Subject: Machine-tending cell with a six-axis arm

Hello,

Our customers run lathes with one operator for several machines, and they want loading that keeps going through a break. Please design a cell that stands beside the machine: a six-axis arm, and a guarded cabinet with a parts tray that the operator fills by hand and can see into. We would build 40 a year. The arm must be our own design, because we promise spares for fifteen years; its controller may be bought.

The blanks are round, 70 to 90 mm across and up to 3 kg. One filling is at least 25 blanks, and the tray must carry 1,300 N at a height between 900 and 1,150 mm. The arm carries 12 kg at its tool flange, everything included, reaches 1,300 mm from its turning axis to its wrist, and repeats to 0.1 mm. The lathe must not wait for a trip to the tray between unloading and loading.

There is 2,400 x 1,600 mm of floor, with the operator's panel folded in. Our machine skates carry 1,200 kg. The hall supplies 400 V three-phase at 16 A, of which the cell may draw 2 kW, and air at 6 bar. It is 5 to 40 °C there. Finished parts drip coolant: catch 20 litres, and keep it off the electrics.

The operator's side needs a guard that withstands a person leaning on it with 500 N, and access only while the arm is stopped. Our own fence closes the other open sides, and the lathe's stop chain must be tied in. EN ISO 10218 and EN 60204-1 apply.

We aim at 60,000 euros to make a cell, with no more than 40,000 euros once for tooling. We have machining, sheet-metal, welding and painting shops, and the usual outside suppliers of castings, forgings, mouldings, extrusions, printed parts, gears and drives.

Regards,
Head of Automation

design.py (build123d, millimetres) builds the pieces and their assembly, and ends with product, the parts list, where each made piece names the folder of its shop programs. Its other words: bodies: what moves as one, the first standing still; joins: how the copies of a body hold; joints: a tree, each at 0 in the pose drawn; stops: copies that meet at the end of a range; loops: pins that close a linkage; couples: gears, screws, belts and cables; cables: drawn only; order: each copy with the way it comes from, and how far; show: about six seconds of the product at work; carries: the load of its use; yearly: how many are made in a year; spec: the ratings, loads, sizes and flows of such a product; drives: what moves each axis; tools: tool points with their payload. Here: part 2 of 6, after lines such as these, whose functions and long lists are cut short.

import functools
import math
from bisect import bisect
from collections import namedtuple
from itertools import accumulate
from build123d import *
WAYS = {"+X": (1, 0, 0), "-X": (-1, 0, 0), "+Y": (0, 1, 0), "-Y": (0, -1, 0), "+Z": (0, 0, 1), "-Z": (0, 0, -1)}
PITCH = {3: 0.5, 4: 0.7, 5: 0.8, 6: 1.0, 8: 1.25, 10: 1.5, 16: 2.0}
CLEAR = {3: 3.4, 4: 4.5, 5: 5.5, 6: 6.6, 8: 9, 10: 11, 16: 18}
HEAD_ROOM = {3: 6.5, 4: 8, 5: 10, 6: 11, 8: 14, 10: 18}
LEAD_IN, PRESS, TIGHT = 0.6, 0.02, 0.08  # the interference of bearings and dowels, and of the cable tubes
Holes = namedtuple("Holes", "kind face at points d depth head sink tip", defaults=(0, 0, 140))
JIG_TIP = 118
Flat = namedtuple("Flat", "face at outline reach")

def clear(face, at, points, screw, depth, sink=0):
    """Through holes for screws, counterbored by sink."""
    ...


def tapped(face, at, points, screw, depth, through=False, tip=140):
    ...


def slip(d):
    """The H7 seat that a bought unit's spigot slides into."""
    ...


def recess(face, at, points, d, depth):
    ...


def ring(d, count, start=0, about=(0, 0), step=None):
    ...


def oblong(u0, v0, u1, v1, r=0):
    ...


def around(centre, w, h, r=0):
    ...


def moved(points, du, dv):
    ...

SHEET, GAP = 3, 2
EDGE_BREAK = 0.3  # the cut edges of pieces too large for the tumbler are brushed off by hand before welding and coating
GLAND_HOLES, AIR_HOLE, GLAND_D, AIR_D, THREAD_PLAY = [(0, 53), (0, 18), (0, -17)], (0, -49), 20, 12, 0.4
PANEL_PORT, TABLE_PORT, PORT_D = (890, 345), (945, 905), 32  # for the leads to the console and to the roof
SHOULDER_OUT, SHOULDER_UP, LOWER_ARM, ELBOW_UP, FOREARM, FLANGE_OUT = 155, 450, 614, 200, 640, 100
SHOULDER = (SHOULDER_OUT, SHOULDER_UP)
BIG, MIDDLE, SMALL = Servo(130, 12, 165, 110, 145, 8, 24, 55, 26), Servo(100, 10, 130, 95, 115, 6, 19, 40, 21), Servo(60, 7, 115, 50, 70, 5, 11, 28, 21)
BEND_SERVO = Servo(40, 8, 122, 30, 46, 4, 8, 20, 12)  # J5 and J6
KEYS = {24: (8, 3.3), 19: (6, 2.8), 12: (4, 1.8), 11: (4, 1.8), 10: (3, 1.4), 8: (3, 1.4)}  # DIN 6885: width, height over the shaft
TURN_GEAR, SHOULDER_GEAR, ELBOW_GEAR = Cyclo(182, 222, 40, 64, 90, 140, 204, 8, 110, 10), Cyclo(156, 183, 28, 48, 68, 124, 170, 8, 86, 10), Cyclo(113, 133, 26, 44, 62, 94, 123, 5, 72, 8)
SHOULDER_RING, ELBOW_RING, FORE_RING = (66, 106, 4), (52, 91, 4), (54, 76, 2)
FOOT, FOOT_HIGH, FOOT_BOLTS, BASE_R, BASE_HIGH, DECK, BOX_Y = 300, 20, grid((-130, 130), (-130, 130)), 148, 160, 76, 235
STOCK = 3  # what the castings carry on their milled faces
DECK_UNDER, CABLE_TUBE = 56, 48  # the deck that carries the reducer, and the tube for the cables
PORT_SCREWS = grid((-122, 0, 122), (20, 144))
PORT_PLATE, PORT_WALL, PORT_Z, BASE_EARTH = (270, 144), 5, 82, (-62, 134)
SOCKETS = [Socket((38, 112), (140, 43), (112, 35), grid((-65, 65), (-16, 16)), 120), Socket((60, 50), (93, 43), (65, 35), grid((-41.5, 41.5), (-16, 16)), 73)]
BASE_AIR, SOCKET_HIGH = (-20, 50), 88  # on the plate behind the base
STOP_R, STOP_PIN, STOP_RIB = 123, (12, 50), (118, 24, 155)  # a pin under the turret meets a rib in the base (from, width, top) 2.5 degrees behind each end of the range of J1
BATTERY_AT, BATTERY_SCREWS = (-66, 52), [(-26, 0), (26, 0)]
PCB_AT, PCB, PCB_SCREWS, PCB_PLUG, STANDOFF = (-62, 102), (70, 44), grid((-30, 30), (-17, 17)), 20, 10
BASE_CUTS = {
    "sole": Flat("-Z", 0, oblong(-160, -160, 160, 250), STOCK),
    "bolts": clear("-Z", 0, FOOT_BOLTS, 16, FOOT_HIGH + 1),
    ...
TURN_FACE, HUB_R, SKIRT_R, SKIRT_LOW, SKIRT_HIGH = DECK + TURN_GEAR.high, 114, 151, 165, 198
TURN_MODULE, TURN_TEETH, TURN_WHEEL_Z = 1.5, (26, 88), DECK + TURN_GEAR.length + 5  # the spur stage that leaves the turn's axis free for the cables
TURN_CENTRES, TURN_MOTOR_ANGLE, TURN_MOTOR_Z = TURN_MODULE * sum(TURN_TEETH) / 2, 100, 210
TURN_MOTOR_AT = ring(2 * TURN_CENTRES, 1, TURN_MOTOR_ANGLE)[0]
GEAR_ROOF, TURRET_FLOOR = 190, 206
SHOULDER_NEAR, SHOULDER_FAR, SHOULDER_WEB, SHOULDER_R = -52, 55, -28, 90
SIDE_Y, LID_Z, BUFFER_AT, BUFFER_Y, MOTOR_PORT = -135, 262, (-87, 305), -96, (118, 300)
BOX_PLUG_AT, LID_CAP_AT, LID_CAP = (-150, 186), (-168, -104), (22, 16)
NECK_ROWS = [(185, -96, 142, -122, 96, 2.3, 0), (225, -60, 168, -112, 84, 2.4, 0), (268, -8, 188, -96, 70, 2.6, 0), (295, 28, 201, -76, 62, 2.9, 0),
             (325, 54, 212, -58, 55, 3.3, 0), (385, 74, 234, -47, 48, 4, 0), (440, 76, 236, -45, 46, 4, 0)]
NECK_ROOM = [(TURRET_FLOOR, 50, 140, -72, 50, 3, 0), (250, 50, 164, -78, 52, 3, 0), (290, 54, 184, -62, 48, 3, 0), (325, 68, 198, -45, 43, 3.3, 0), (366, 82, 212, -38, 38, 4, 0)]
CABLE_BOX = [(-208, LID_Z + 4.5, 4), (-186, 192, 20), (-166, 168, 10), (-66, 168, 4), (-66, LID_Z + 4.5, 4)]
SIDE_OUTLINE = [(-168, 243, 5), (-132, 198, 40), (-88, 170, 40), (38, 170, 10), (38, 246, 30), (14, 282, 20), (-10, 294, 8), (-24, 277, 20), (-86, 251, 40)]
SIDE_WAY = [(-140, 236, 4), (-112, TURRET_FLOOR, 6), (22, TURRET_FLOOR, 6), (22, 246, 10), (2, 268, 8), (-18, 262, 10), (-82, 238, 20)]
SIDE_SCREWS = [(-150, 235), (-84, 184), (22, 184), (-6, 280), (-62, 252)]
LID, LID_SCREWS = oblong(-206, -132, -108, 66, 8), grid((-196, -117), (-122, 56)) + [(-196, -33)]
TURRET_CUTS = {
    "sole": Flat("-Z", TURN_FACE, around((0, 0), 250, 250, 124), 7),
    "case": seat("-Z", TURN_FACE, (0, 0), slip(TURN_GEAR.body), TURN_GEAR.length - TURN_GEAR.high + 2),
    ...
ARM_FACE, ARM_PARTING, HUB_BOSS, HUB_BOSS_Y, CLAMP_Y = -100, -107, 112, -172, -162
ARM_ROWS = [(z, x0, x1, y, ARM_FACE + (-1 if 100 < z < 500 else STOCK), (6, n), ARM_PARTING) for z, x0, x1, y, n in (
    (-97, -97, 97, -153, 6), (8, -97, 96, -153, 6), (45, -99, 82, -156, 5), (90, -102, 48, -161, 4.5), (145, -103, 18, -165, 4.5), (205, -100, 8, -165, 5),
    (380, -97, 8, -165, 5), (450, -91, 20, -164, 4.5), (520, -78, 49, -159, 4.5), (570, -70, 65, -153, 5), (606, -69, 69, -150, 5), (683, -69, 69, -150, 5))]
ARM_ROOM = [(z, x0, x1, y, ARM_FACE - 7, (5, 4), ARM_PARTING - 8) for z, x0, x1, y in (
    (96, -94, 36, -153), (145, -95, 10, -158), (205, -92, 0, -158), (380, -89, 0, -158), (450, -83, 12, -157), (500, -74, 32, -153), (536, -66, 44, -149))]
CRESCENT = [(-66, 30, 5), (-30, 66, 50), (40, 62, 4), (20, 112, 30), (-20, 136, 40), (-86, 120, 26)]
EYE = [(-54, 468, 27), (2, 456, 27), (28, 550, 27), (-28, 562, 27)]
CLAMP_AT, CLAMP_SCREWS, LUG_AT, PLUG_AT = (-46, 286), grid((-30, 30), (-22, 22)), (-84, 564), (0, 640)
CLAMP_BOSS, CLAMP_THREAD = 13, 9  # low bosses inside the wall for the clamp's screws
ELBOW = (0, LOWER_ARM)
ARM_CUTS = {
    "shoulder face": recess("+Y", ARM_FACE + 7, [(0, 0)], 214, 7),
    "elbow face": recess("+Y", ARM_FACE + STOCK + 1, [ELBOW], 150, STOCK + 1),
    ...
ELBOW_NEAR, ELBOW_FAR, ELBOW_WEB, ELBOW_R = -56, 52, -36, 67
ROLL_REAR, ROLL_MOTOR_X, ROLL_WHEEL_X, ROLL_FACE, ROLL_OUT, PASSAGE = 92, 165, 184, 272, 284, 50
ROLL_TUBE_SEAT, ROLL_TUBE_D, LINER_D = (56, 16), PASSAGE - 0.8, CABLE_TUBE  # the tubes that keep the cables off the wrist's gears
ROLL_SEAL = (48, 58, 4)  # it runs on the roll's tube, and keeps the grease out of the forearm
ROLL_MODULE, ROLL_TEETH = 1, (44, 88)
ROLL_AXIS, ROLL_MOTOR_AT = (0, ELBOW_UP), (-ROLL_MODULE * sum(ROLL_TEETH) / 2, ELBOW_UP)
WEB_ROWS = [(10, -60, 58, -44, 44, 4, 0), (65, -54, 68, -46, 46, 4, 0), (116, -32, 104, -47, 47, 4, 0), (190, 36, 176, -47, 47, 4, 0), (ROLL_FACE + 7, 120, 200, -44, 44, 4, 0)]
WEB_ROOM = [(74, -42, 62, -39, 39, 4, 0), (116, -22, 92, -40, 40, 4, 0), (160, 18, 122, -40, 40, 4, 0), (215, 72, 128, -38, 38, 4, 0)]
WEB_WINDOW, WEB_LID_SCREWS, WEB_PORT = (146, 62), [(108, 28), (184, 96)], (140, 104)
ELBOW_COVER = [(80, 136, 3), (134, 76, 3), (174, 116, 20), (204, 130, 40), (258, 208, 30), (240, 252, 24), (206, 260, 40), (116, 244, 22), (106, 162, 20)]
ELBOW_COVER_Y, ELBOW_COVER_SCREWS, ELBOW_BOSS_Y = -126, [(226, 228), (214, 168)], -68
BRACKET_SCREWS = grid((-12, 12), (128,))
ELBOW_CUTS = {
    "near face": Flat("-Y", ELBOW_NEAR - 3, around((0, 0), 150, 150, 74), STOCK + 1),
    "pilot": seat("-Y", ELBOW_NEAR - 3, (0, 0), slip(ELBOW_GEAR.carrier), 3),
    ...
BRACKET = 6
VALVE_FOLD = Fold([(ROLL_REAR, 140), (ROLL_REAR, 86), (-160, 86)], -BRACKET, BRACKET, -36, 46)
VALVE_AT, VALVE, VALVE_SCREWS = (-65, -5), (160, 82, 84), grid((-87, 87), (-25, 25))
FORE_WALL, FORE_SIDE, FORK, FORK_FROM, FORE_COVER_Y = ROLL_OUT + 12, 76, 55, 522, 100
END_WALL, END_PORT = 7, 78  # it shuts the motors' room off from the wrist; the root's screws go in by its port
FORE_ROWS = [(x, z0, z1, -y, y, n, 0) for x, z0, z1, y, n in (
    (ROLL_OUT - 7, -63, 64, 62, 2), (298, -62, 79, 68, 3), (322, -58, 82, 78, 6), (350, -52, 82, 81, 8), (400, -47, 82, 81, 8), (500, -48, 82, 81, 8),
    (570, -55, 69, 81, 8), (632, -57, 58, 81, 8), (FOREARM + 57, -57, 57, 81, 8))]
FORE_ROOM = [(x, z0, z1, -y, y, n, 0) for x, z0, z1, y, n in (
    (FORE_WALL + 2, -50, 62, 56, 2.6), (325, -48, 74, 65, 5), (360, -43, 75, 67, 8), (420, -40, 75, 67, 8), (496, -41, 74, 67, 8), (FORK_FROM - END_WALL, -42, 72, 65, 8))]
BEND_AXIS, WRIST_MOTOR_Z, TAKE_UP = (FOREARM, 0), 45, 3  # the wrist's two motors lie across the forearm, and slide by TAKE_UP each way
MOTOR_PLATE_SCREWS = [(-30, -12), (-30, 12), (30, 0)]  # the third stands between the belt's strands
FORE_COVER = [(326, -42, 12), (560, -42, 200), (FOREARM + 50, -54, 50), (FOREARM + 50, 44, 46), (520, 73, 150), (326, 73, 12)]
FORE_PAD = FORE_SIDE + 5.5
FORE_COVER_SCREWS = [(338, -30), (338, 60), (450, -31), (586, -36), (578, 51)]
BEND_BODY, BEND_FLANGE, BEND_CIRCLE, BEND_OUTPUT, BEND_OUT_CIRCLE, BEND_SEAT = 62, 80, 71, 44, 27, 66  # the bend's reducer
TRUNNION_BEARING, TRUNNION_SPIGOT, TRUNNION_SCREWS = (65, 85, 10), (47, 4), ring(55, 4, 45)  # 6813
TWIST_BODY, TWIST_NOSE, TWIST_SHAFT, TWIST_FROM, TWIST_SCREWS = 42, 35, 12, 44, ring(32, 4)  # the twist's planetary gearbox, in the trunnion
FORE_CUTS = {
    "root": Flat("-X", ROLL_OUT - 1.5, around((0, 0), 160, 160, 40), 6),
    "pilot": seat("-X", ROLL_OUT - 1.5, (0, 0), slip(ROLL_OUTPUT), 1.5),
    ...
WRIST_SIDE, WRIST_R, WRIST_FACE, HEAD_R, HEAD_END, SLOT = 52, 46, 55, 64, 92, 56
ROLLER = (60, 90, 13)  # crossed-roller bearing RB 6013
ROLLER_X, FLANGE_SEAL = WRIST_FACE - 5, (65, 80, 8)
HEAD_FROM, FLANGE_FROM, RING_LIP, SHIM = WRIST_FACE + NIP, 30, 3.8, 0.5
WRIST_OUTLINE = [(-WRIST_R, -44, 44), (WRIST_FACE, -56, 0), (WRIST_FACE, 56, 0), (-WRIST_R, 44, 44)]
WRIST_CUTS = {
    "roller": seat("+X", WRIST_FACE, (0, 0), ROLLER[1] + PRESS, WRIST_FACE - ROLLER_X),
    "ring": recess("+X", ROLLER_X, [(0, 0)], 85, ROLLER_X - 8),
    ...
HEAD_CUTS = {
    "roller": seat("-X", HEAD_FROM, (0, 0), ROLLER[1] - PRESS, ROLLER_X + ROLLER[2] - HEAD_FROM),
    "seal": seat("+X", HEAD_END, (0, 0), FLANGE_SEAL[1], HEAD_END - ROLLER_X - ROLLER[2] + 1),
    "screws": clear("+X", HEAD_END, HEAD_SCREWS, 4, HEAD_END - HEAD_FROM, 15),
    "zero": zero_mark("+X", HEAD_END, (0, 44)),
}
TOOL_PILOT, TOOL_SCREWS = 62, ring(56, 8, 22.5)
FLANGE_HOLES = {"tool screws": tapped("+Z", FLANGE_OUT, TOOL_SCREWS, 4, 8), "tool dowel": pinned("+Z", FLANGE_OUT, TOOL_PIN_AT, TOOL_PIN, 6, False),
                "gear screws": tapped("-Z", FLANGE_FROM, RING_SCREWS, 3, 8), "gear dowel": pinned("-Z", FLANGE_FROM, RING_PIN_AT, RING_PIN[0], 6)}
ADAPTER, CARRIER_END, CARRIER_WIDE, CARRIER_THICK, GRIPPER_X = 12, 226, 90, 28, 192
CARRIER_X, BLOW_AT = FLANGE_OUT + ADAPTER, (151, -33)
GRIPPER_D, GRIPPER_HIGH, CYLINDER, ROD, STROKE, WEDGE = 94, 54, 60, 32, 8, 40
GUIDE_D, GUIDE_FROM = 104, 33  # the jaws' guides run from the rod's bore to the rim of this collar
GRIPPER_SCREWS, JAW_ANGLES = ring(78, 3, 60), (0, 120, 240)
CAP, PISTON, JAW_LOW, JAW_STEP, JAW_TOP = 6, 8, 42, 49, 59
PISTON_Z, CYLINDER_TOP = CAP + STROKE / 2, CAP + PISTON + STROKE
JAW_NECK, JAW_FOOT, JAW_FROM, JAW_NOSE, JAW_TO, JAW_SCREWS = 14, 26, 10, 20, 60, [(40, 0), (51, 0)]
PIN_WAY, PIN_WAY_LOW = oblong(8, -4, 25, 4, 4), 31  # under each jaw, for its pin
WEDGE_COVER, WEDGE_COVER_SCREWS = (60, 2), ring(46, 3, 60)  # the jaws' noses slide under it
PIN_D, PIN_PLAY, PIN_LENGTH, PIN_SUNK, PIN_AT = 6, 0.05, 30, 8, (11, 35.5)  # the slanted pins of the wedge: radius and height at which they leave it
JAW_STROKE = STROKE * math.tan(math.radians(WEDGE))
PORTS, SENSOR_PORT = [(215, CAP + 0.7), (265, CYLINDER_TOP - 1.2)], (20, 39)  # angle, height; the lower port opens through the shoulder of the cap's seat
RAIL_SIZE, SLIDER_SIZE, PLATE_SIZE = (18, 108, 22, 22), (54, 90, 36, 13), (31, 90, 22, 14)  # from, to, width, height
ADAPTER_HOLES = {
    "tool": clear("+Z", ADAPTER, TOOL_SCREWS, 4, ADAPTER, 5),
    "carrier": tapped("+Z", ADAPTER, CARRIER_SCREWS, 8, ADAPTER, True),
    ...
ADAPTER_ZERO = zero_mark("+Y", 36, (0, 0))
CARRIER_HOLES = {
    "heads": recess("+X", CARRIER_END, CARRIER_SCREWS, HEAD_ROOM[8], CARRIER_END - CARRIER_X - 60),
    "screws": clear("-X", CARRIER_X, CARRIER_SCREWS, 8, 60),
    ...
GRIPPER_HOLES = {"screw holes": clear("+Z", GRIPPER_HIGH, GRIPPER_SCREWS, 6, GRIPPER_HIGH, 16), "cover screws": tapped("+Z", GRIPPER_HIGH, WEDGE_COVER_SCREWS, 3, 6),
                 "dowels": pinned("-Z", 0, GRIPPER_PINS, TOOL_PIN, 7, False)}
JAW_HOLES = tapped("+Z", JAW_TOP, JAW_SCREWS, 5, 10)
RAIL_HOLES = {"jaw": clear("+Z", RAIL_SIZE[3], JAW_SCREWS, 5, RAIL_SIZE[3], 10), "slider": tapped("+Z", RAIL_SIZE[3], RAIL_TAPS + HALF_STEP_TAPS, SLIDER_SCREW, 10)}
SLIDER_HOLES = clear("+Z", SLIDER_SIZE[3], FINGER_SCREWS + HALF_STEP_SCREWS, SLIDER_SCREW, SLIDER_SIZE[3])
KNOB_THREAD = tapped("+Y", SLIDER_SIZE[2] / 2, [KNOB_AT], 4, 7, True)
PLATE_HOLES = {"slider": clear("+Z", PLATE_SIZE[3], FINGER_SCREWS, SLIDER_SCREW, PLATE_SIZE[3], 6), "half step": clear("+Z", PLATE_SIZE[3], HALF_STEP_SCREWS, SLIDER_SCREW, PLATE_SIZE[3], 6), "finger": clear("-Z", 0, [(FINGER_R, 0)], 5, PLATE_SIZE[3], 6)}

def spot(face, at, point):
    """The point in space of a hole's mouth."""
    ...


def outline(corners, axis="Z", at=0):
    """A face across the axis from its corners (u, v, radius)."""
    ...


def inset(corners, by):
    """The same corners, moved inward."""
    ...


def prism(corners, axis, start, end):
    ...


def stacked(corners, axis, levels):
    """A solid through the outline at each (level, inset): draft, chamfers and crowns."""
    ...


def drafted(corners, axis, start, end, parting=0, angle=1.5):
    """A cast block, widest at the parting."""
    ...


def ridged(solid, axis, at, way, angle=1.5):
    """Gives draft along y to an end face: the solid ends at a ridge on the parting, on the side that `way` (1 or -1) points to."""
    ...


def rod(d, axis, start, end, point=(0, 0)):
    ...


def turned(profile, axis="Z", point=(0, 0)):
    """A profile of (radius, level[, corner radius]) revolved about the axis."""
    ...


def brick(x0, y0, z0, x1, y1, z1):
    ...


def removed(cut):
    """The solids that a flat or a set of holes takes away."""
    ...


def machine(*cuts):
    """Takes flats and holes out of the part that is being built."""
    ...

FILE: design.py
def facing(face, at, point=(0, 0), turn=0):
    """The place of a piece whose own z looks that way."""
    return Plane(spot(face, at, point), x_dir=(0, 1, 0) if face[1] == "X" else (1, 0, 0), z_dir=WAYS[face]).location * Rot(0, 0, turn)


def heads(holes, lift=0):
    """The places of the screws in a set of holes, lift above their seats."""
    return [facing(holes.face, holes.at + sum(WAYS[holes.face]) * (lift - holes.sink), p) for p in holes.points]


def threads(*sets):
    """A bought piece's tapped holes, for the parts list."""
    return [{"male": False, "d": h.d, "pitch": PITCH[h.d], "from": tuple(spot(h.face, h.at, p)), "to": tuple(spot(h.face, h.at, p) - Vector(WAYS[h.face]) * h.depth)} for h in sets for p in h.points]


def folded(fold):
    """A bent sheet, extruded from its section."""
    t, points = fold.thickness, [Vector(c) for c in fold.corners]
    ways = [(b - a).normalized() for a, b in zip(points, points[1:])]
    near, far = [], []
    for point, first, second in zip(points, ways[:1] + ways, ways + ways[-1:]):
        turn = first.cross(second).Z * t
        inner, outer = (fold.radius, fold.radius + abs(t)) if abs(turn) > 1e-9 else (0, 0)
        other = point + Vector(-first.Y - second.Y, first.X + second.X) * (t / (1 + first.dot(second)))
        near.append((point.X, point.Y, outer if turn > 0 else inner))
        far.append((other.X, other.Y, inner if turn > 0 else outer))
    return prism(near + far[::-1], "Z", fold.z0, fold.z1)


def involute(module, teeth, backlash):
    """One flank of a tooth of 20 degrees, as radius and half angle from root to tip."""
    pitch, pressure = module * teeth / 2, math.radians(20)
    base, root = pitch * math.cos(pressure), pitch - 1.25 * module
    roll = lambda r: math.tan(math.acos(min(base / r, 1))) - math.acos(min(base / r, 1))
    radii = [root + 2.25 * module * k / 4 for k in range(5)]
    return [(r, (math.pi * module / 2 - backlash) / (2 * pitch) + roll(pitch) - roll(r)) for r in radii]


def gear_outline(module, teeth, backlash):
    flank, edges = involute(module, teeth, backlash), []
    polar = lambda r, a: Vector(r * math.cos(a), r * math.sin(a))
    for k in range(teeth):
        here, after = 2 * math.pi * k / teeth, 2 * math.pi * (k + 1) / teeth
        rise, fall = [polar(r, here - a) for r, a in flank], [polar(r, here + a) for r, a in flank[::-1]]
        edges += [Edge.make_spline(rise), Edge.make_line(rise[-1], fall[0]), Edge.make_spline(fall), Edge.make_line(fall[-1], polar(flank[0][0], after - flank[0][1]))]
    return Face(Wire(edges))


def section(x, y0, y1, z0, z1, n, mid, slope, side):
    """The outline across X at x: y0 to y1 wide at height mid, z0 to z1 high. n: 2 an ellipse, 3 full, 6 nearly square; (above, below) if they differ. Both halves lean in from mid by slope, the draft."""
    y, half, edges = (y0 + y1) / 2, (y1 - y0) / 2, []
    for high, power in zip((z1 - mid, z0 - mid), n if isinstance(n, tuple) else (n, n)):
        if abs(high) < 1e-6:
            edges.append(Edge.make_line((x, y1, mid), (x, y0, mid)))
            continue
        lean = min(slope * abs(high), 0.6 * half)
        turns = [k * math.pi / 400 for k in range(401)]
        rise = [abs(math.sin(t)) ** (2 / power) if 0 < k < 400 else 0 for k, t in enumerate(turns)]
        fine = [Vector(x, y + (half - lean * r) * math.copysign(abs(math.cos(t)) ** (2 / power), math.cos(t)), mid + high * r) for t, r in zip(turns, rise)]
        run = [0, *accumulate((b - a).length for a, b in zip(fine, fine[1:]))]
        spots = [(bisect(run, s := run[-1] * k / 12) - 1, s) for k in range(1, 12)]
        points = [fine[0], *(fine[i] + (fine[i + 1] - fine[i]) * ((s - run[i]) / (run[i + 1] - run[i])) for i, s in spots), fine[-1]]
        ways = [Vector(0, -lean, way * high).normalized() * (run[-1] / 12) for way in (1, -1)]
        edges.append(Edge.make_spline(points, ways, parameters=list(range(13)), scale=False))
    return Wire([edges[side < 0], Edge.make_line((x, y0, mid), (x, y1, mid))] if side else edges)


def rounded(s, depth, how):
    """Rows that close the end s over depth: a "dome", a barrel about "y" or "z" (which narrows at its tip, for draft), or "flat" with an edge of that radius."""
    x, y0, y1, z0, z1, n, mid = s
    y, out = (y0 + y1) / 2, []
    for f in (0.12, 0.2, 0.3, 0.4, 0.5, 0.6, 0.7, 0.8, 0.87, 0.93, 0.97, 0.99, 1):
        fy, fz = {"dome": (f, f), "y": (1, f), "z": (f, 1 - (1 - f) ** 4 * 1.3), "flat": (1, 1)}[how]
        edge = abs(depth) * (1 - f) * (how == "flat")
        out.append((x + depth * (1 - math.sqrt(1 - f * f)), y + (y0 - y) * fy + edge, y + (y1 - y) * fy - edge, mid + (z0 - mid) * fz + edge, mid + (z1 - mid) * fz - edge, n, mid))
    return out


def even(rows):
    """Rows at even steps, on curves that pass through the given ones and never overshoot them: a loft through uneven sections bulges."""
    flat = [(*r[:5], *(r[5] if isinstance(r[5], tuple) else (r[5], r[5])), r[6]) for r in rows]
    steps = [math.hypot(b[0] - a[0], max(abs(v - u) for u, v in zip(a[1:5], b[1:5]))) for a, b in zip(flat, flat[1:])]
    rates = [[(v - u) / h for u, v in zip(a, b)] for a, b, h in zip(flat, flat[1:], steps)]
    slopes = [rates[0], *([2 * p * q / (p + q) if p * q > 0 else 0 for p, q in zip(a, b)] for a, b in zip(rates, rates[1:])), rates[-1]]
    out, count = [], min(max(round(sum(steps) / 15), 20), 40)
    for i in range(count):
        s, k = i * sum(steps) / (count - 1), 0
        while k < len(steps) - 1 and s > steps[k]:
            s, k = s - steps[k], k + 1
        t, h = s / steps[k], steps[k]
        r = [(1 + 2 * t) * (1 - t) ** 2 * a + t * (1 - t) ** 2 * h * p + t * t * (3 - 2 * t) * b + t * t * (t - 1) * h * q for a, b, p, q in zip(flat[k], flat[k + 1], slopes[k], slopes[k + 1])]
        out.append((*r[:5], (r[5], r[6]), r[7]))
    return out


def laid(rows, wall, start, end, past):
    rows = [(*r[:5], r[5] if len(r) > 5 else 2.5, r[6] if len(r) > 6 else (r[3] + r[4]) / 2) for r in rows]
    if wall:
        slope = lambda k, i: (rows[min(k + 1, len(rows) - 1)][i] - rows[max(k - 1, 0)][i]) / (rows[min(k + 1, len(rows) - 1)][0] - rows[max(k - 1, 0)][0])
        rows = [(r[0], *(r[i] + wall * math.hypot(1, slope(k, i)) * (1 if i % 2 else -1) for i in range(1, 5)), *r[5:]) for k, r in enumerate(rows)]
    for way, how in ((1, start), (-1, end)):
        first, rest = (rows[0], rows[1:]) if way > 0 else (rows[-1], rows[-2::-1])
        first = (first[0] + way * (wall if how else -past * bool(wall)), *first[1:])
        rows = ((rounded(first, way * max(how[0] - wall, 1), how[1]) if how else [first]) + rest)[::way]
    return even(rows)


def body(rows, wall=0.0, start=None, end=None, side=0, past=1.0, draft=1.5, at=Plane.XY):
    """A smooth solid along X through rows (x, y0, y1, z0, z1, n, mid); n and mid may be left off; mid = z0 (a flat bottom) is for solid bodies with square or dome ends only.
    start, end: (depth, "dome", "y", "z" or "flat") closes that end inside the first or last x, round or with an edge radius, and the next row lies further in than depth; None cuts it square and leaves it open.
    With wall: the room inside, which runs past an open end. side: 1 or -1 gives only what lies above or below mid; a room then reaches 1 past it, so that a half shell is the one less the other. at: where X, Y and Z lie."""
    rows = [(*r[:6], r[6] - side * bool(wall)) for r in laid(rows, wall, start, end, past)]
    near = [(rows[max(k - 1, 0)], rows[min(k + 1, len(rows) - 1)]) for k in range(len(rows))]
    steep = [min(math.hypot(1, max(abs(b[1] - a[1]), abs(b[2] - a[2])) / (b[0] - a[0])), 4) for a, b in near]
    return Solid.make_loft([at * section(*r, math.tan(math.radians(draft)) * s, side) for r, s in zip(rows, steep)])


UPRIGHT = Plane((0, 0, 0), x_dir=(0, 0, 1), z_dir=(0, 1, 0))  # rows along z
LENGTHWISE = Plane((0, 0, 0), x_dir=(1, 0, 0), z_dir=(0, -1, 0))  # rows along x


# ---------------------------------------------------------------- the arm's castings: outer body, cored room, machining


@functools.cache
def base_body():
    with BuildPart() as casting:
        add(drafted(oblong(-FOOT / 2, -FOOT / 2, FOOT / 2, FOOT / 2 + 20, 16), "Z", -STOCK, FOOT_HIGH + 1, -STOCK))
        add(turned([(0, 10), (BASE_R, 10), (BASE_R - 4, BASE_HIGH, 4), (BASE_R - 14, BASE_HIGH, 4), (BASE_R - 17, DECK + 4, 8), (0, DECK + 4)]))
        add(drafted(oblong(-146, 151, 146, BOX_Y + STOCK + 1, 8), "Z", -STOCK, BASE_HIGH - 2, -STOCK, 1))
        add(drafted(oblong(-96, 100, 96, 170, 6), "Z", -STOCK, BASE_HIGH - 4, -STOCK, 1.2).cut(turned([(0, 60), (BASE_R - 12, 60), (BASE_R - 10, 170), (0, 170)])))
        add(drafted(oblong(STOP_RIB[0], -STOP_RIB[1] / 2, BASE_R - 7, STOP_RIB[1] / 2, 3), "Z", DECK, STOP_RIB[2], DECK))
    return casting.part


@functools.cache
def base_room():
    with BuildPart() as core:
        add(turned([(0, -30), (BASE_R - 10, -30), (BASE_R - 12, DECK_UNDER, 10), (0, DECK_UNDER)]))
        add(prism(oblong(-84, -30, 84, DECK_UNDER - 4, 8), "Y", 60, 200))
        add(prism(oblong(-83, -29, 83, 138, 8), "Y", 110, 200).cut(rod(2 * BASE_R - 2, "Z", -40, BASE_HIGH)))
        add(prism(oblong(-112, -30, 112, 136, 10), "Y", 162, BOX_Y - 12))
        add(prism(oblong(-132, 12, 132, 144, 10), "Y", 163, BOX_Y - 18))
        add(prism(oblong(-110, 30, 110, 134, 10), "Y", 200, BOX_Y + 30))
    return core.part


def make_base():
    with BuildPart() as part:
        add(base_body())
        add(base_room(), mode=Mode.SUBTRACT)
        machine(*BASE_CUTS.values())
    return part.part


@functools.cache
def turret_body():
    with BuildPart() as casting:
        add(ridged(rod(2 * HUB_R, "Z", TURN_FACE - 8, SKIRT_HIGH - 10), "Z", TURN_FACE - 5, -1, 1.2))
        add(ridged(turned([(0, SKIRT_LOW - 4), (SKIRT_R, SKIRT_LOW - 4), (SKIRT_R, SKIRT_HIGH - 4, 8), (0, SKIRT_HIGH + 6)]), "Z", SKIRT_LOW - 3, -1, 1.2))
        add(brick(-SKIRT_R, -SKIRT_R, 0, SKIRT_R, SIDE_Y - 2, LID_Z), mode=Mode.SUBTRACT)
        add(body(NECK_ROWS, at=UPRIGHT))
        add(turned([(0, SHOULDER_NEAR - 6), (SHOULDER_R - 2, SHOULDER_NEAR - 6, 5), (SHOULDER_R, 0), (SHOULDER_R - 2, SHOULDER_FAR + STOCK, 5), (0, SHOULDER_FAR + STOCK)], "Y", SHOULDER))
        add(drafted(CABLE_BOX, "Y", SIDE_Y - 4, 70, angle=1))
        add(drafted(inset(SIDE_OUTLINE, -2.5), "Y", SIDE_Y - STOCK, 25, angle=1))
        add(drafted(oblong(TURN_MOTOR_AT[0] - 54, 172, TURN_MOTOR_AT[0] + 54, TURN_MOTOR_Z + 5, 6), "Y", 0, 136, angle=1))
        add(drafted([(BUFFER_AT[0] - 19, 240, 2), (BUFFER_AT[0] + 26, 240, 2), (BUFFER_AT[0] + 19, BUFFER_AT[1] + 20, 18), (BUFFER_AT[0] - 19, BUFFER_AT[1] + 20, 18)], "Y", BUFFER_Y - STOCK, 0, angle=1))
        add(drafted(oblong(80, 171, 132, 206, 6), "Y", -126, 0, angle=1))  # the lug for an added stop that narrows the turn
    return casting.part


@functools.cache
def turret_room():
    with BuildPart() as core:
        add(body(NECK_ROOM, at=UPRIGHT))
        add(prism(SIDE_WAY, "Y", SIDE_Y - 30, 18))
        add(prism(oblong(-10, TURRET_FLOOR + 1, 90, 252, 8), "Y", -66, 17))
        add(prism([(-187, LID_Z + 25), (-187, 232, 20), (-166, 184, 8), (-126, 184, 8), (-126, LID_Z + 25)], "Y", -112, 46))
    return core.part


def turn_well():
    """The room for the turn's reducer and its wheel, as cast."""
    case, roof = TURN_GEAR.body / 2 - STOCK, DECK + TURN_GEAR.length + 2 - STOCK
    return turned([(0, TURN_FACE - 20), (case, TURN_FACE - 20), (case, roof, 3), (68, roof), (68, GEAR_ROOF - STOCK, 3), (0, GEAR_ROOF - STOCK)])


def shoulder_well():
    """The room between the shoulder's motor and its reducer, as cast."""
    floor = SHOULDER_WEB + STOCK
    return turned([(0, floor), (SHOULDER_RING[1] / 2 - 2, floor, 2), (SHOULDER_RING[1] / 2 - 0.5, SHOULDER_FAR + 10), (0, SHOULDER_FAR + 10)], "Y", SHOULDER)


def make_turret():
    with BuildPart() as part:
        add(turret_body())
        add([turret_room(), turn_well(), shoulder_well()], mode=Mode.SUBTRACT)
        machine(*TURRET_CUTS.values())
    return part.part


@functools.cache
def lower_arm_body():
    with BuildPart() as casting:
        add(body(ARM_ROWS, start=(97, "z"), end=(69, "z"), at=UPRIGHT))
        add(turned([(0, HUB_BOSS_Y), (HUB_BOSS / 2 - 2, HUB_BOSS_Y + 2, 8), (HUB_BOSS / 2 + 2, -128), (0, -128)], "Y"))
        add(drafted([(-58, 537, 2), (-58, 590, 2), (LUG_AT[0] - 20, 582, 12), (LUG_AT[0] - 20, 546, 12)], "Y", ARM_FACE - 15, ARM_FACE, ARM_PARTING, 3))
    return casting.part


@functools.cache
def lower_arm_room():
    with BuildPart() as core:
        add(body(ARM_ROOM, at=UPRIGHT))
        add([rod(CLAMP_BOSS, "Y", CLAMP_Y, CLAMP_Y + CLAMP_THREAD, point) for point in moved(CLAMP_SCREWS, *CLAMP_AT)], mode=Mode.SUBTRACT)
        add([prism(window, "Y", -190, -132) for window in (CRESCENT, EYE)])
    return core.part


def reducer_cups():
    """The seats of the shoulder's and the elbow's reducers, as cast."""
    shoulder, elbow, top = SHOULDER_GEAR.body / 2 - STOCK, ELBOW_GEAR.body / 2 - STOCK, ARM_FACE + 10
    return [turned([(0, top), (shoulder, top), (shoulder - 1, ARM_FACE - 24, 2), (40, ARM_FACE - 24, 4), (38, HUB_BOSS_Y + 22, 6), (0, HUB_BOSS_Y + 22)], "Y"),
            turned([(0, top), (elbow, top), (elbow - 1, ARM_FACE - 23, 2), (0, ARM_FACE - 23)], "Y", ELBOW)]


def make_lower_arm():
    with BuildPart() as part:
        add(lower_arm_body())
        add([lower_arm_room(), *reducer_cups()], mode=Mode.SUBTRACT)
        machine(*ARM_CUTS.values())
    return part.part


@functools.cache
def elbow_housing_body():
    with BuildPart() as casting:
        add(turned([(0, ELBOW_NEAR - 6), (ELBOW_R - 1, ELBOW_NEAR - 6, 4), (ELBOW_R + 1, 0), (ELBOW_R - 0.5, ELBOW_FAR + STOCK, 3), (0, ELBOW_FAR + STOCK)], "Y"))
        drum = turned([(0, ROLL_MOTOR_X - 5), (ELBOW_R - 2, ROLL_MOTOR_X - 3, 6), (ELBOW_R - 1, ROLL_FACE + 8), (0, ROLL_FACE + 8)], "X", ROLL_AXIS)
        add(ridged(drum.fuse(body(WEB_ROWS, at=LENGTHWISE)), "X", ROLL_FACE + 5, 1))
        add(turned([(0, ROLL_REAR - 4), (32, ROLL_REAR - STOCK, 2), (33, ROLL_MOTOR_X + 5), (0, ROLL_MOTOR_X + 5)], "X", ROLL_AXIS))
        add(drafted([(ROLL_REAR - STOCK, 60, 2), (200, 60, 2), (200, ELBOW_UP + 63, 4), (ROLL_REAR - STOCK, ELBOW_UP + 67, 8)], "Y", -24, 24))
        add(drafted(oblong(ROLL_MOTOR_X - 5, ELBOW_UP - 35, 204, ELBOW_UP + 35, 5), "Y", ROLL_MOTOR_AT[0] - 33, 0, angle=1))
        add([turned([(0, ELBOW_BOSS_Y - STOCK), (8, ELBOW_BOSS_Y - STOCK), (10, -20), (0, -20)], "Y", point) for point in ELBOW_COVER_SCREWS])
        add(drafted(web_lid_outline(2), "Y", 0, ELBOW_FAR + STOCK))
    return casting.part


def web_lid_outline(grown=0):
    """An oblong that lies along the web of the elbow housing, round both screws of its lid."""
    a, b = (Vector(p) for p in WEB_LID_SCREWS)
    along = (b - a).normalized()
    across = Vector(-along.Y, along.X)
    return [(*tuple(end + along * way * (10 + grown) + across * side * (30 + grown))[:2], 14 + grown) for end, way, side in ((a, -1, -1), (b, 1, -1), (b, 1, 1), (a, -1, 1))]


@functools.cache
def elbow_housing_room():
    with BuildPart() as core:
        add(body(WEB_ROOM, at=LENGTHWISE))
        add([rod(16, "Y", 30, 60, point) for point in WEB_LID_SCREWS], mode=Mode.SUBTRACT)
        add(rod(48, "Y", 0, ELBOW_FAR + 30, WEB_WINDOW))
    return core.part


def roll_room():
    return turned([(0, ROLL_REAR - 30), (PASSAGE / 2 + 1, ROLL_REAR - 30), (PASSAGE / 2 + 1, ROLL_WHEEL_X - 5, 2), (48.5, ROLL_WHEEL_X - 5, 2), (48.5, ROLL_FACE + 35), (0, ROLL_FACE + 35)], "X", ROLL_AXIS)


def elbow_well():
    floor = ELBOW_WEB + STOCK
    return turned([(0, floor), (ELBOW_RING[1] / 2 - 2.5, floor, 2), (ELBOW_RING[1] / 2 - 1, ELBOW_FAR + 10), (0, ELBOW_FAR + 10)], "Y")


def make_elbow_housing():
    with BuildPart() as part:
        add(elbow_housing_body())
        add([elbow_housing_room(), roll_room(), elbow_well()], mode=Mode.SUBTRACT)
        machine(*ELBOW_CUTS.values())
    return part.part


@functools.cache
def forearm_body():
    with BuildPart() as casting:
        add(ridged(body(FORE_ROWS, end=(57, "z"), draft=2.5, at=LENGTHWISE), "X", ROLL_OUT - 6, -1))
        add(drafted(inset(FORE_COVER, -2.5), "Y", -FORE_PAD, FORE_PAD, angle=1))  # the seats of the belt covers
    return casting.part


@functools.cache
def forearm_room():
    with BuildPart() as core:
        add(body(FORE_ROOM, at=LENGTHWISE))
        add([rod(14, "Y", side * 62, side * 80, point) for side in (-1, 1) for point in FORE_COVER_SCREWS[:3]], mode=Mode.SUBTRACT)
        add([rod(PASSAGE, "X", ROLL_OUT - 35, FORE_WALL + 5), rod(END_PORT, "X", FORK_FROM - END_WALL - 5, FORK_FROM + 5), rod(BEND_BODY - 2 * STOCK, "Y", -FORE_SIDE - 20, FORE_SIDE + 20, BEND_AXIS)])
        add(prism([(FORK_FROM, -FORK, 12), (FOREARM + 85, -FORK), (FOREARM + 85, FORK), (FORK_FROM, FORK, 12)], "Z", -85, 105))
    return core.part


def make_forearm():
    with BuildPart() as part:
        add(forearm_body())
        add(forearm_room(), mode=Mode.SUBTRACT)
        machine(*FORE_CUTS.values())
    return part.part


# ---------------------------------------------------------------- covers, printed in nylon

COVER_WALL, BELT_COVER_SEAT = 3, 14


def crowned(corners, rim, top, edge, wall=0):
    """A cover's body across y: upright from its rim, with a rounded shoulder; with wall, the room inside it."""
    way = math.copysign(1, top - rim)
    shoulder = [(top - way * (wall + (edge - wall) * (1 - math.sin(a))), wall + (edge - wall) * (1 - math.cos(a))) for a in (k * math.pi / 6 for k in range(4))]
    return stacked(corners, "Y", [(rim - way * bool(wall), wall), *shoulder])


def cover_screws(points, rim, top, screw, under_head):
    """Posts from the crown to the rim, and the counterbored holes in them."""
    way = math.copysign(1, top - rim)
    return [rod(HEAD_ROOM[screw] + 4, "Y", rim, top - way * 2, p) for p in points], clear("+Y" if way > 0 else "-Y", top, points, screw, abs(top - rim), abs(top - rim) - under_head)


SIDE_COVER_Y, CONDUIT_D, CONDUIT_MOUTH, CONDUIT_EXIT, COLLAR = SIDE_Y - 44, 34, (30, SIDE_Y - 20.5, 232), (0.9, 0, 0.42), 30
SIDE_POSTS, SIDE_HOLES = cover_screws(SIDE_SCREWS, SIDE_Y, SIDE_COVER_Y, 5, 37)


def make_turret_cover():
    with BuildPart() as part:
        add(crowned(SIDE_OUTLINE, SIDE_Y, SIDE_COVER_Y, 4))
        add(crowned(SIDE_OUTLINE, SIDE_Y, SIDE_COVER_Y, 4, COVER_WALL), mode=Mode.SUBTRACT)
        add(SIDE_POSTS)
        with BuildSketch(Plane(CONDUIT_MOUTH, z_dir=CONDUIT_EXIT)):
            Circle(CONDUIT_D / 2 + 1.5)
        extrude(amount=22, both=True, mode=Mode.SUBTRACT)
        machine(SIDE_HOLES)
    return part.part


ELBOW_POSTS, ELBOW_COVER_HOLES = cover_screws(ELBOW_COVER_SCREWS, ELBOW_BOSS_Y, ELBOW_COVER_Y, 5, 8)
ELBOW_MOUTH, ELBOW_ENTRY = (107, -90, 106), (0.55, 0.62, 0.55)


def make_elbow_cover():
    with BuildPart() as part:
        add(crowned(ELBOW_COVER, -49, ELBOW_COVER_Y, 14))
        add(crowned(ELBOW_COVER, -49, ELBOW_COVER_Y, 14, COVER_WALL), mode=Mode.SUBTRACT)
        add(rod(2 * ELBOW_R + 1, "X", ROLL_MOTOR_X - 8, ROLL_FACE, ROLL_AXIS), mode=Mode.SUBTRACT)
        add(prism(around(ROLL_MOTOR_AT, 68, 68, 6), "X", 80, 135), mode=Mode.SUBTRACT)
        add([rod(23, "Y", ELBOW_BOSS_Y, -40, point) for point in ELBOW_COVER_SCREWS], mode=Mode.SUBTRACT)
        add(ELBOW_POSTS)
        add(prism(oblong(-72, 136, -40, 172, 4), "X", 70, 118), mode=Mode.SUBTRACT)  # the way out for the cables
        with BuildSketch(Plane(ELBOW_MOUTH, z_dir=ELBOW_ENTRY)):
            Circle(CONDUIT_D / 2 + 1.5)
        extrude(amount=24, both=True, mode=Mode.SUBTRACT)
        machine(ELBOW_COVER_HOLES)
    return part.part


def belt_cover(side):
    posts, holes = cover_screws(FORE_COVER_SCREWS, side * FORE_SIDE, side * FORE_COVER_Y, 4, BELT_COVER_SEAT)
    with BuildPart() as part:
        add(crowned(FORE_COVER, side * FORE_SIDE, side * FORE_COVER_Y, 5))
        add(crowned(FORE_COVER, side * FORE_SIDE, side * FORE_COVER_Y, 5, 2), mode=Mode.SUBTRACT)
        add(posts)
        machine(holes)
    return part.part


def make_near_belt_cover():
    return belt_cover(-1)


def make_far_belt_cover():
    with BuildPart() as part:
        add(mirror(belt_cover(-1), Plane.XZ, mode=Mode.PRIVATE))
    return part.part


CLAMP_HOLES, CLAMP_SLEEVE, SLEEVE_COLLAR = clear("-Y", CLAMP_Y - 12, CLAMP_SCREWS, 6, 12), 9, 1.5  # collared steel sleeves take the screws' pull off the nylon


def make_conduit_clamp():
    with BuildPart() as part:
        add(prism(around((0, 0), 80, 66, 9), "Y", CLAMP_Y - 12, CLAMP_Y))
        add(stacked(around((0, 0), 54, 64, 6), "Y", [(CLAMP_Y - 11, 0), (CLAMP_Y - 41, 1), (CLAMP_Y - 46, 5)]))
        add(prism(oblong(-19, CLAMP_Y - 39, 19, CLAMP_Y + 20, 18), "Z", -40, 40), mode=Mode.SUBTRACT)
        machine(CLAMP_HOLES._replace(d=CLAMP_SLEEVE), recess("-Y", CLAMP_Y - 50, CLAMP_SCREWS, 12, 38 + SLEEVE_COLLAR))
    return part.part


# ---------------------------------------------------------------- the arm's turned, milled and cut pieces


def chamfered(profile, size=0.5):
    """The profile with each corner that is marked True broken at 45 degrees."""
    out = []
    for a, b, c in zip(profile[-1:] + profile[:-1], profile, profile[1:] + profile[:1]):
        here = Vector(b[:2])
        out += [tuple(here + (Vector(p[:2]) - here).normalized() * size)[:2] for p in (a, c)] if len(b) > 2 else [b]
    return out


def lathe_part(profile, *cuts):
    with BuildPart() as part:
        with BuildSketch(Plane.XZ):
            Polygon(*profile, align=None)
        revolve(axis=Axis.Z)
        if cuts:
            machine(*cuts)
    return part.part


def plate(corners, thickness, *cuts, windows=(), broken=False):
    with BuildPart() as part:
        extrude(outline(corners), thickness, dir=(0, 0, 1))
        if windows:
            extrude([outline(window) for window in windows], thickness, dir=(0, 0, 1), mode=Mode.SUBTRACT)
        if broken:
            chamfer(part.faces().filter_by(Plane.XY).edges(), EDGE_BREAK)
        if cuts:
            machine(*cuts)
    return part.part


def through(points, d, thickness=SHEET):
    return Holes("through", "+Z", thickness, points, d, thickness)


def sheet_taps(points, screw, thickness=SHEET):
    return tapped("+Z", thickness, points, screw, thickness, True)


def keyway(shaft, start, end):
    width, height = KEYS[shaft]
    return brick(0, -width / 2, start, shaft / 2 + height, width / 2, end)


CABLE_TUBE_PROFILE = chamfered([(21, DECK_UNDER - 6, True), (28, DECK_UNDER - 6, True), (28, DECK_UNDER), ((CABLE_TUBE + TIGHT) / 2, DECK_UNDER), ((CABLE_TUBE + TIGHT) / 2, DECK - 1),
                                (CABLE_TUBE / 2, DECK), (CABLE_TUBE / 2, TURRET_FLOOR + 1, True), (21, TURRET_FLOOR + 1, True)], 1)


def make_cable_tube():
    return lathe_part(CABLE_TUBE_PROFILE)


ROLL_TUBE_NOSE = ROLL_OUT - 2 - ROLL_REAR
ROLL_TUBE = ROLL_TUBE_NOSE + ROLL_SEAL[2] + 4
ROLL_TUBE_PROFILE = chamfered([(22.5, 0, True), ((ROLL_TUBE_SEAT[0] + TIGHT) / 2, 0, True), ((ROLL_TUBE_SEAT[0] + TIGHT) / 2, ROLL_TUBE_SEAT[1], True), (ROLL_TUBE_D / 2, ROLL_TUBE_SEAT[1]),
                               (ROLL_TUBE_D / 2, ROLL_TUBE_NOSE - 1), (ROLL_SEAL[0] / 2, ROLL_TUBE_NOSE), (ROLL_SEAL[0] / 2, ROLL_TUBE, True), (22.5, ROLL_TUBE, True)], 0.5)


def make_roll_tube():
    return lathe_part(ROLL_TUBE_PROFILE)

def pressure_ring(size, holes):
    bore, outside, thickness = size
    with BuildPart() as part:
        with BuildSketch():
            Circle(outside / 2)
            Circle(bore / 2, mode=Mode.SUBTRACT)
            with Locations(*holes.points):
                Circle(holes.d / 2, mode=Mode.SUBTRACT)
        extrude(amount=thickness)
    return part.part


def make_shoulder_pressure_ring():
    return pressure_ring(SHOULDER_RING, TURRET_CUTS["carrier"]._replace(points=moved(TURRET_CUTS["carrier"].points, -SHOULDER_OUT, -SHOULDER_UP)))


def make_elbow_pressure_ring():
    return pressure_ring(ELBOW_RING, ELBOW_CUTS["carrier"])


def make_forearm_pressure_ring():
    return pressure_ring(FORE_RING, FORE_CUTS["root screws"])


Gear = namedtuple("Gear", "module teeth width bore hub hub_length holes")
BACKLASH = 0.06
TURN_PINION = Gear(TURN_MODULE, TURN_TEETH[0], 16, MIDDLE.shaft, 33, 12, tapped("-X", -16.5, [(0, 22)], 5, 9, True))
TURN_WHEEL = Gear(TURN_MODULE, TURN_TEETH[1], 12, 58, 0, 0, clear("+Z", 12, ring(70, 6), 4, 12))
ROLL_PINION = Gear(ROLL_MODULE, ROLL_TEETH[0], 12, SMALL.shaft, 24, 8, tapped("-X", -12, [(0, 16)], 4, 8, True))
ROLL_WHEEL = Gear(ROLL_MODULE, ROLL_TEETH[1], 10, 54, 0, 0, clear("-Z", 0, ring(64, 6), 3, 10))


def gear_blank(g):
    r, top = g.module * (g.teeth + 2) / 2, g.width + g.hub_length
    hub = [(g.hub / 2, g.width), (g.hub / 2, top, True)] if g.hub else []
    return chamfered([(g.bore / 2, 0, True), (r, 0), (r, g.width), *hub, (g.bore / 2, top, True)])


def spur_gear(g):
    with BuildPart() as part:
        extrude(gear_outline(g.module, g.teeth, BACKLASH), g.width, dir=(0, 0, 1))
        top = g.width + g.hub_length
        if g.hub:
            add(turned(chamfered([(0, g.width), (g.hub / 2, g.width), (g.hub / 2, top, True), (0, top)])))
        bore = turned([(0, 0), (g.bore / 2 + 0.5, 0), (g.bore / 2, 0.5), (g.bore / 2, top - 0.5), (g.bore / 2 + 0.5, top), (0, top)])
        add([bore, *removed(g.holes), *([keyway(g.bore, 0, top)] if g.hub else [])], mode=Mode.SUBTRACT)
    return part.part


def make_turn_pinion():
    return spur_gear(TURN_PINION)


def make_turn_wheel():
    return spur_gear(TURN_WHEEL)


def make_roll_pinion():
    return spur_gear(ROLL_PINION)


def make_roll_wheel():
    return spur_gear(ROLL_WHEEL)


WRIST_SLOT = oblong(-WRIST_R - 10, -SLOT / 2, -4, SLOT / 2, 9)


def make_wrist_body():
    with BuildPart() as part:
        add(prism(WRIST_OUTLINE, "Y", -WRIST_SIDE, WRIST_SIDE))
        with BuildSketch(Plane.YZ.offset(WRIST_FACE)):
            Circle(HEAD_R)
        extrude(amount=-WRIST_FACE - WRIST_R - 1, mode=Mode.INTERSECT)
        add(prism(WRIST_SLOT, "Z", -60, 60), mode=Mode.SUBTRACT)
        machine(*WRIST_CUTS.values())
    return part.part


LINER_WALL, LINER_BARB = 1.6, 0.5
WEAR_SLEEVE, WEAR_SLEEVE_X = (LINER_D + 0.04, LINER_D + 0.6), (13, 25)  # on the liner's nose, under the lip of the ring gear's seal: bore and outside; from and to


def make_wrist_liner():
    """It lines the slot, snaps in behind the passage and runs on into the tool flange: the bevel gears' grease stays in, and the tubes stay off their teeth."""
    floor, side, r, edge = WRIST_SLOT[1][0] - 0.1, SLOT / 2 - 0.2, SLOT / 2 - 1.2, WRIST_CUTS["passage"].at + 0.15
    channel = [(-24, -side), (floor, -side, 9), (floor, side, 9), (-24, side)]
    outside = [(r, -13), (r, edge), (SLOT / 2 - 1 + LINER_BARB, edge), (SLOT / 2 - 1 + LINER_BARB, edge + 1), (LINER_D / 2, edge + 4.5), (LINER_D / 2, 38), (LINER_D / 2 - 0.6, 40)]
    inside = [(r - LINER_WALL, -25), (r - LINER_WALL, edge), (LINER_D / 2 - LINER_WALL, edge + 4), (LINER_D / 2 - LINER_WALL, 40)]
    with BuildPart() as part:
        add(prism(channel, "Z", -32, 32))
        add(turned([(0, -13), *outside, (0, 40)], "X"))
        add(prism(inset(moved(channel[:1], -5, 0) + channel[1:3] + moved(channel[3:], -5, 0), LINER_WALL), "Z", -33, 33), mode=Mode.SUBTRACT)
        add(turned([(0, -25), *inside, (0, 40)], "X"), mode=Mode.SUBTRACT)
    return part.part


def make_wrist_head():
    with BuildPart() as part:
        with BuildSketch(Plane.YZ.offset(HEAD_FROM)):
            Circle(HEAD_R)
            Rectangle(2 * WRIST_SIDE, 2 * HEAD_R + 2, mode=Mode.INTERSECT)
        extrude(amount=HEAD_END - HEAD_FROM)
        chamfer(part.faces().sort_by(Axis.X)[-1].edges(), 3)
        machine(*HEAD_CUTS.values())
    return part.part


TRUNNION_FROM, TRUNNION_NECK, TRUNNION_END = WRIST_SIDE - TRUNNION_SPIGOT[1] + 0.5, FORE_SIDE - TRUNNION_BEARING[2], FORE_SIDE + 3
JOURNAL, FLANGE_JOURNAL = (TRUNNION_BEARING[0] + PRESS) / 2, (ROLLER[0] + PRESS) / 2
TRUNNION_PROFILE = chamfered([(slip(TWIST_BODY) / 2, TRUNNION_FROM, True), (TRUNNION_SPIGOT[0] / 2 - 0.02, TRUNNION_FROM, True), (TRUNNION_SPIGOT[0] / 2 - 0.02, WRIST_SIDE), (JOURNAL + 2, WRIST_SIDE, True),
                              (JOURNAL + 2, TRUNNION_NECK), (JOURNAL, TRUNNION_NECK), (JOURNAL, TRUNNION_END, True), (11, TRUNNION_END, True), (11, FORE_SIDE), (slip(TWIST_BODY) / 2, FORE_SIDE)])
TRUNNION_HOLES = {"wrist screws": clear("+Z", TRUNNION_END, TRUNNION_SCREWS, 3, TRUNNION_END - WRIST_SIDE, 7), "gearbox screws": clear("+Z", TRUNNION_END, TWIST_SCREWS, 3, TRUNNION_END - FORE_SIDE)}


def make_trunnion():
    return lathe_part(TRUNNION_PROFILE, *TRUNNION_HOLES.values())


FLANGE_PROFILE = chamfered([(PASSAGE / 2, FLANGE_FROM, True), (FLANGE_JOURNAL, FLANGE_FROM, True), (FLANGE_JOURNAL, ROLLER_X + ROLLER[2]), (FLANGE_SEAL[0] / 2, ROLLER_X + ROLLER[2]),
                            (FLANGE_SEAL[0] / 2, FLANGE_OUT - 6, True), (TOOL_PILOT / 2, FLANGE_OUT - 6), (TOOL_PILOT / 2, FLANGE_OUT, True), (PASSAGE / 2, FLANGE_OUT, True)], 0.4)


def make_tool_flange():
    return lathe_part(FLANGE_PROFILE, *FLANGE_HOLES.values())


MOTOR_SCREWS = ring(BEND_SERVO.circle, 2, 45)
MOTOR_PLATE_HOLES = [through([(0, 0)], BEND_SERVO.spigot + 0.3), through(MOTOR_SCREWS, CLEAR[4])]


def make_motor_plate():
    """Its slots set the belt's tension."""
    return plate(around((0, 0), 80, 46, 4), SHEET, *MOTOR_PLATE_HOLES, windows=[around(p, CLEAR[4] + 2 * TAKE_UP, CLEAR[4], 2.2) for p in MOTOR_PLATE_SCREWS])


PORT_TAPS = [sheet_taps([p for s in SOCKETS for p in moved(s.screws, *s.at)], 4, PORT_WALL), sheet_taps(moved(BATTERY_SCREWS, *BATTERY_AT), 4, PORT_WALL)]
STANDOFF_HOLES = Holes("ream through", "+Z", PORT_WALL, moved(PCB_SCREWS, *PCB_AT), 4.2, PORT_WALL)  # the standoffs clinch into them; their serrated heads are left off


def make_connector_plate():
    return plate(around((0, PORT_Z), *PORT_PLATE, 8), PORT_WALL, through(PORT_SCREWS, CLEAR[5], PORT_WALL), through([BASE_AIR], AIR_D + THREAD_PLAY, PORT_WALL), STANDOFF_HOLES, *PORT_TAPS,
                 windows=[around(s.at, *s.window, 3) for s in SOCKETS])


def make_turret_lid():
    return plate(LID, SHEET, through(LID_SCREWS, CLEAR[4]), windows=[around(LID_CAP_AT, LID_CAP[0] - 4, LID_CAP[1] - 4, 2)])


def make_elbow_lid():
    return plate(web_lid_outline(), SHEET, through(WEB_LID_SCREWS, CLEAR[4]), through([WEB_WINDOW], PORT_D))


def break_edges(part, fold):
    """Chamfers the cut edges of a bent sheet, on both of its faces."""
    across = lambda edge: math.isclose(edge.length, abs(fold.thickness))
    cut = part.faces().filter_by(lambda face: any(map(across, face.edges())))
    chamfer(cut.edges().filter_by(across, reverse=True), EDGE_BREAK)


def bent(fold, *cuts, windows=(), broken=False):
    with BuildPart() as part:
        add(folded(fold))
        if broken:
            break_edges(part, fold)
        if windows:
            add(list(windows), mode=Mode.SUBTRACT)
        if cuts:
            machine(*cuts)
    return part.part


# a bent sheet's section lies in its own x and y; the bracket's y is the elbow's z, and its z the elbow's -y
VALVE_TAPS = tapped("+Y", VALVE_FOLD.corners[1][1] + BRACKET, [(x, -y) for x, y in moved(VALVE_SCREWS, *VALVE_AT)], 5, BRACKET, True)
VALVE_HOLES = clear("+X", ROLL_REAR, [(z, -y) for y, z in BRACKET_SCREWS], 6, BRACKET)


def make_valve_bracket():
    return bent(VALVE_FOLD, VALVE_TAPS, VALVE_HOLES)


def make_battery_board():
    return plate(around((0, 0), *PCB, 2), 1.6, through(PCB_SCREWS, 3.2, 1.6))


# ---------------------------------------------------------------- grippers

ADAPTER_PROFILE = chamfered([(0, 0), (TOOL_PILOT / 2 + 0.02, 0), (TOOL_PILOT / 2 + 0.02, -5, True), (36, -5, True), (36, ADAPTER, True), (0, ADAPTER)])
CARRIER_OUTLINE = [(CARRIER_X, -24), (141, -CARRIER_WIDE / 2, 10), (CARRIER_END, -CARRIER_WIDE / 2, 8), (CARRIER_END, CARRIER_WIDE / 2, 8), (141, CARRIER_WIDE / 2, 10), (CARRIER_X, 24)]


def make_adapter():
    return lathe_part(ADAPTER_PROFILE, *ADAPTER_HOLES.values(), ADAPTER_ZERO)


def make_carrier():
    with BuildPart() as part:
        add(prism(CARRIER_OUTLINE, "Z", -CARRIER_THICK / 2, CARRIER_THICK / 2))
        machine(*CARRIER_HOLES.values())
    return part.part


CORD, GROOVE, GROOVE_DEEP = 2, 2.7, 1.6  # O-rings of 2 mm cord, squeezed by a fifth
CAP_D, ROD_SEAL_Z = CYLINDER + 6, CYLINDER_TOP + 3
GRIPPER_PROFILE = chamfered([(CAP_D / 2, 0, True), (GRIPPER_D / 2, 0, True), (GRIPPER_D / 2, GUIDE_FROM), (GUIDE_D / 2, GUIDE_FROM, True), (GUIDE_D / 2, GRIPPER_HIGH, True),
                             (ROD / 2, GRIPPER_HIGH, True), (ROD / 2, CYLINDER_TOP, True), (CYLINDER / 2, CYLINDER_TOP), (CYLINDER / 2, CAP, True), (CAP_D / 2, CAP)])
CAP_PROFILE = chamfered([(0, 0), (CAP_D / 2 - 0.03, 0), (CAP_D / 2 - 0.03, CAP, True), (0, CAP)])
WEDGE_SLOPE = math.tan(math.radians(WEDGE))
PISTON_PROFILE = chamfered([(0, PISTON_Z), (CYLINDER / 2 - 0.04, PISTON_Z, True), (CYLINDER / 2 - 0.04, PISTON_Z + PISTON, True), (ROD / 2 - 0.03, PISTON_Z + PISTON),
                            (ROD / 2 - 0.03, PIN_AT[1] - (ROD / 2 - 0.03 - PIN_AT[0]) * WEDGE_SLOPE), (8.2, PIN_AT[1] + (PIN_AT[0] - 8.2) * WEDGE_SLOPE), (0, PIN_AT[1] + (PIN_AT[0] - 8.2) * WEDGE_SLOPE)],
                           1.5)  # at each end of the stroke the chamfer lets the air in behind the piston
# grooves: diameter of the face, diameter of the floor, middle
ROD_GROOVE, CAP_GROOVE, PISTON_GROOVE = (ROD, ROD + 2 * GROOVE_DEEP, ROD_SEAL_Z), (CAP_D, CAP_D - 2 * GROOVE_DEEP, CAP / 2 - 0.2), (CYLINDER, CYLINDER - 2 * GROOVE_DEEP, PISTON_Z + PISTON / 2)
PIN_PLACE = Pos(PIN_AT[0], 0, PIN_AT[1]) * Rot(0, WEDGE, 0)


def groove(face, floor, z):
    return turned(oblong(min(face, floor) / 2 - (face < floor), z - GROOVE / 2, max(face, floor) / 2 + (face > floor), z + GROOVE / 2))


def radial(angle, z):
    """A place on the gripper's barrel, with z outward."""
    return Rot(0, 0, angle) * Pos((GUIDE_D if z > GUIDE_FROM else GRIPPER_D) / 2, 0, z) * Rot(0, 90, 0)


def guide_section():
    half = [(JAW_FOOT / 2, JAW_LOW), (JAW_FOOT / 2, JAW_STEP), (JAW_NECK / 2, JAW_STEP), (JAW_NECK / 2, JAW_TOP)]
    return half + [(-y, z) for y, z in half[::-1]]


PORT_THREAD, SENSOR_THREAD, PORT_BORE = tapped("+Z", 0, [(0, 0)], 5, 6, tip=JIG_TIP), tapped("+Z", 0, [(0, 0)], 3, 7, tip=JIG_TIP), 2


def make_gripper_body():
    with BuildPart() as part:
        add(turned(GRIPPER_PROFILE))
        add(groove(*ROD_GROOVE), mode=Mode.SUBTRACT)
        with PolarLocations(0, len(JAW_ANGLES)):
            add([prism(guide_section(), "X", ROD / 4, GUIDE_D), prism(PIN_WAY, "Z", PIN_WAY_LOW, JAW_STEP)], mode=Mode.SUBTRACT)
        machine(*GRIPPER_HOLES.values())
        with Locations(*(radial(*port) for port in PORTS)):
            machine(PORT_THREAD)
            add(rod(PORT_BORE, "Z", (CYLINDER - GRIPPER_D) / 2 - 1, -5), mode=Mode.SUBTRACT)
        with Locations(radial(*SENSOR_PORT)):
            machine(SENSOR_THREAD)
    return part.part


def make_gripper_cap():
    with BuildPart() as part:
        add(turned(CAP_PROFILE))
        add(groove(*CAP_GROOVE), mode=Mode.SUBTRACT)
    return part.part


WEDGE_HOLE = Holes("ream", "+Z", 0, [(0, 0)], PIN_D - PRESS, PIN_SUNK, tip=JIG_TIP)


def make_piston():
    with BuildPart() as part:
        add(turned(PISTON_PROFILE))
        add(groove(*PISTON_GROOVE), mode=Mode.SUBTRACT)
        with Locations(*(Rot(0, 0, a) * PIN_PLACE for a in JAW_ANGLES)):
            machine(WEDGE_HOLE)
            add(rod(PIN_D, "Z", 0, 3), mode=Mode.SUBTRACT)
    return part.part


JAW_PLAY = 0.04
JAW_SPOT, JAW_SPOT_AT = 8, 27  # the spot face that the slanted hole starts on, and its place along the pin
JAW_NOSE_FLAT = Flat("+Z", GRIPPER_HIGH - 0.1, oblong(0, -JAW_FOOT / 2 - 2, JAW_NOSE, JAW_FOOT / 2 + 2, 7), JAW_TOP - GRIPPER_HIGH + 0.1)


def jaw_outline(width):
    """Pointed, so that the three jaws clear each other when they are shut."""
    side = width / 2 - JAW_PLAY
    half = [(JAW_FROM, 5), (JAW_FROM + 0.7 * (side - 5), side), (JAW_TO, side)]
    return [(x, -y) for x, y in half] + half[::-1]


def make_jaw():
    with BuildPart() as part:
        add(prism(jaw_outline(JAW_FOOT), "Z", JAW_LOW + JAW_PLAY, JAW_STEP - JAW_PLAY))
        add(prism(jaw_outline(JAW_NECK), "Z", JAW_STEP - JAW_PLAY, JAW_TOP))
        with Locations(PIN_PLACE):
            add([rod(PIN_D + PIN_PLAY, "Z", 0, JAW_SPOT_AT), rod(JAW_SPOT, "Z", JAW_SPOT_AT, JAW_SPOT_AT + JAW_SPOT)], mode=Mode.SUBTRACT)
        machine(JAW_NOSE_FLAT, JAW_HOLES)
    return part.part


def make_wedge_cover():
    """It keeps chips and coolant off the rod and the pins."""
    d, thickness = WEDGE_COVER
    with BuildPart() as part:
        with BuildSketch():
            Circle(d / 2)
            with PolarLocations(JAW_NOSE - JAW_STROKE / 2 - 0.3, len(JAW_ANGLES)):
                Rectangle(d, JAW_NECK + 0.4, align=(Align.MIN, Align.CENTER), mode=Mode.SUBTRACT)
        extrude(amount=thickness)
        machine(through(WEDGE_COVER_SCREWS, CLEAR[3], thickness))
    return part.part


def finger_block(size, radius):
    return oblong(size[0], -size[2] / 2, size[1], size[2] / 2, radius)


def make_finger_rail():
    return plate(finger_block(RAIL_SIZE, 2), RAIL_SIZE[3], *RAIL_HOLES.values())


SLIDER_LEGS, SLIDER_GAP = 18, RAIL_SIZE[2] + 0.2


def make_finger_slider():
    with BuildPart() as part:
        add(prism(finger_block(SLIDER_SIZE, 3), "Z", -SLIDER_LEGS, SLIDER_SIZE[3]))
        add(brick(0, -SLIDER_GAP / 2, -SLIDER_LEGS, RAIL_SIZE[1], SLIDER_GAP / 2, 0), mode=Mode.SUBTRACT)
        machine(SLIDER_HOLES, KNOB_THREAD)
    return part.part


def make_finger_plate():
    return plate(finger_block(PLATE_SIZE, 4), PLATE_SIZE[3], *PLATE_HOLES.values())
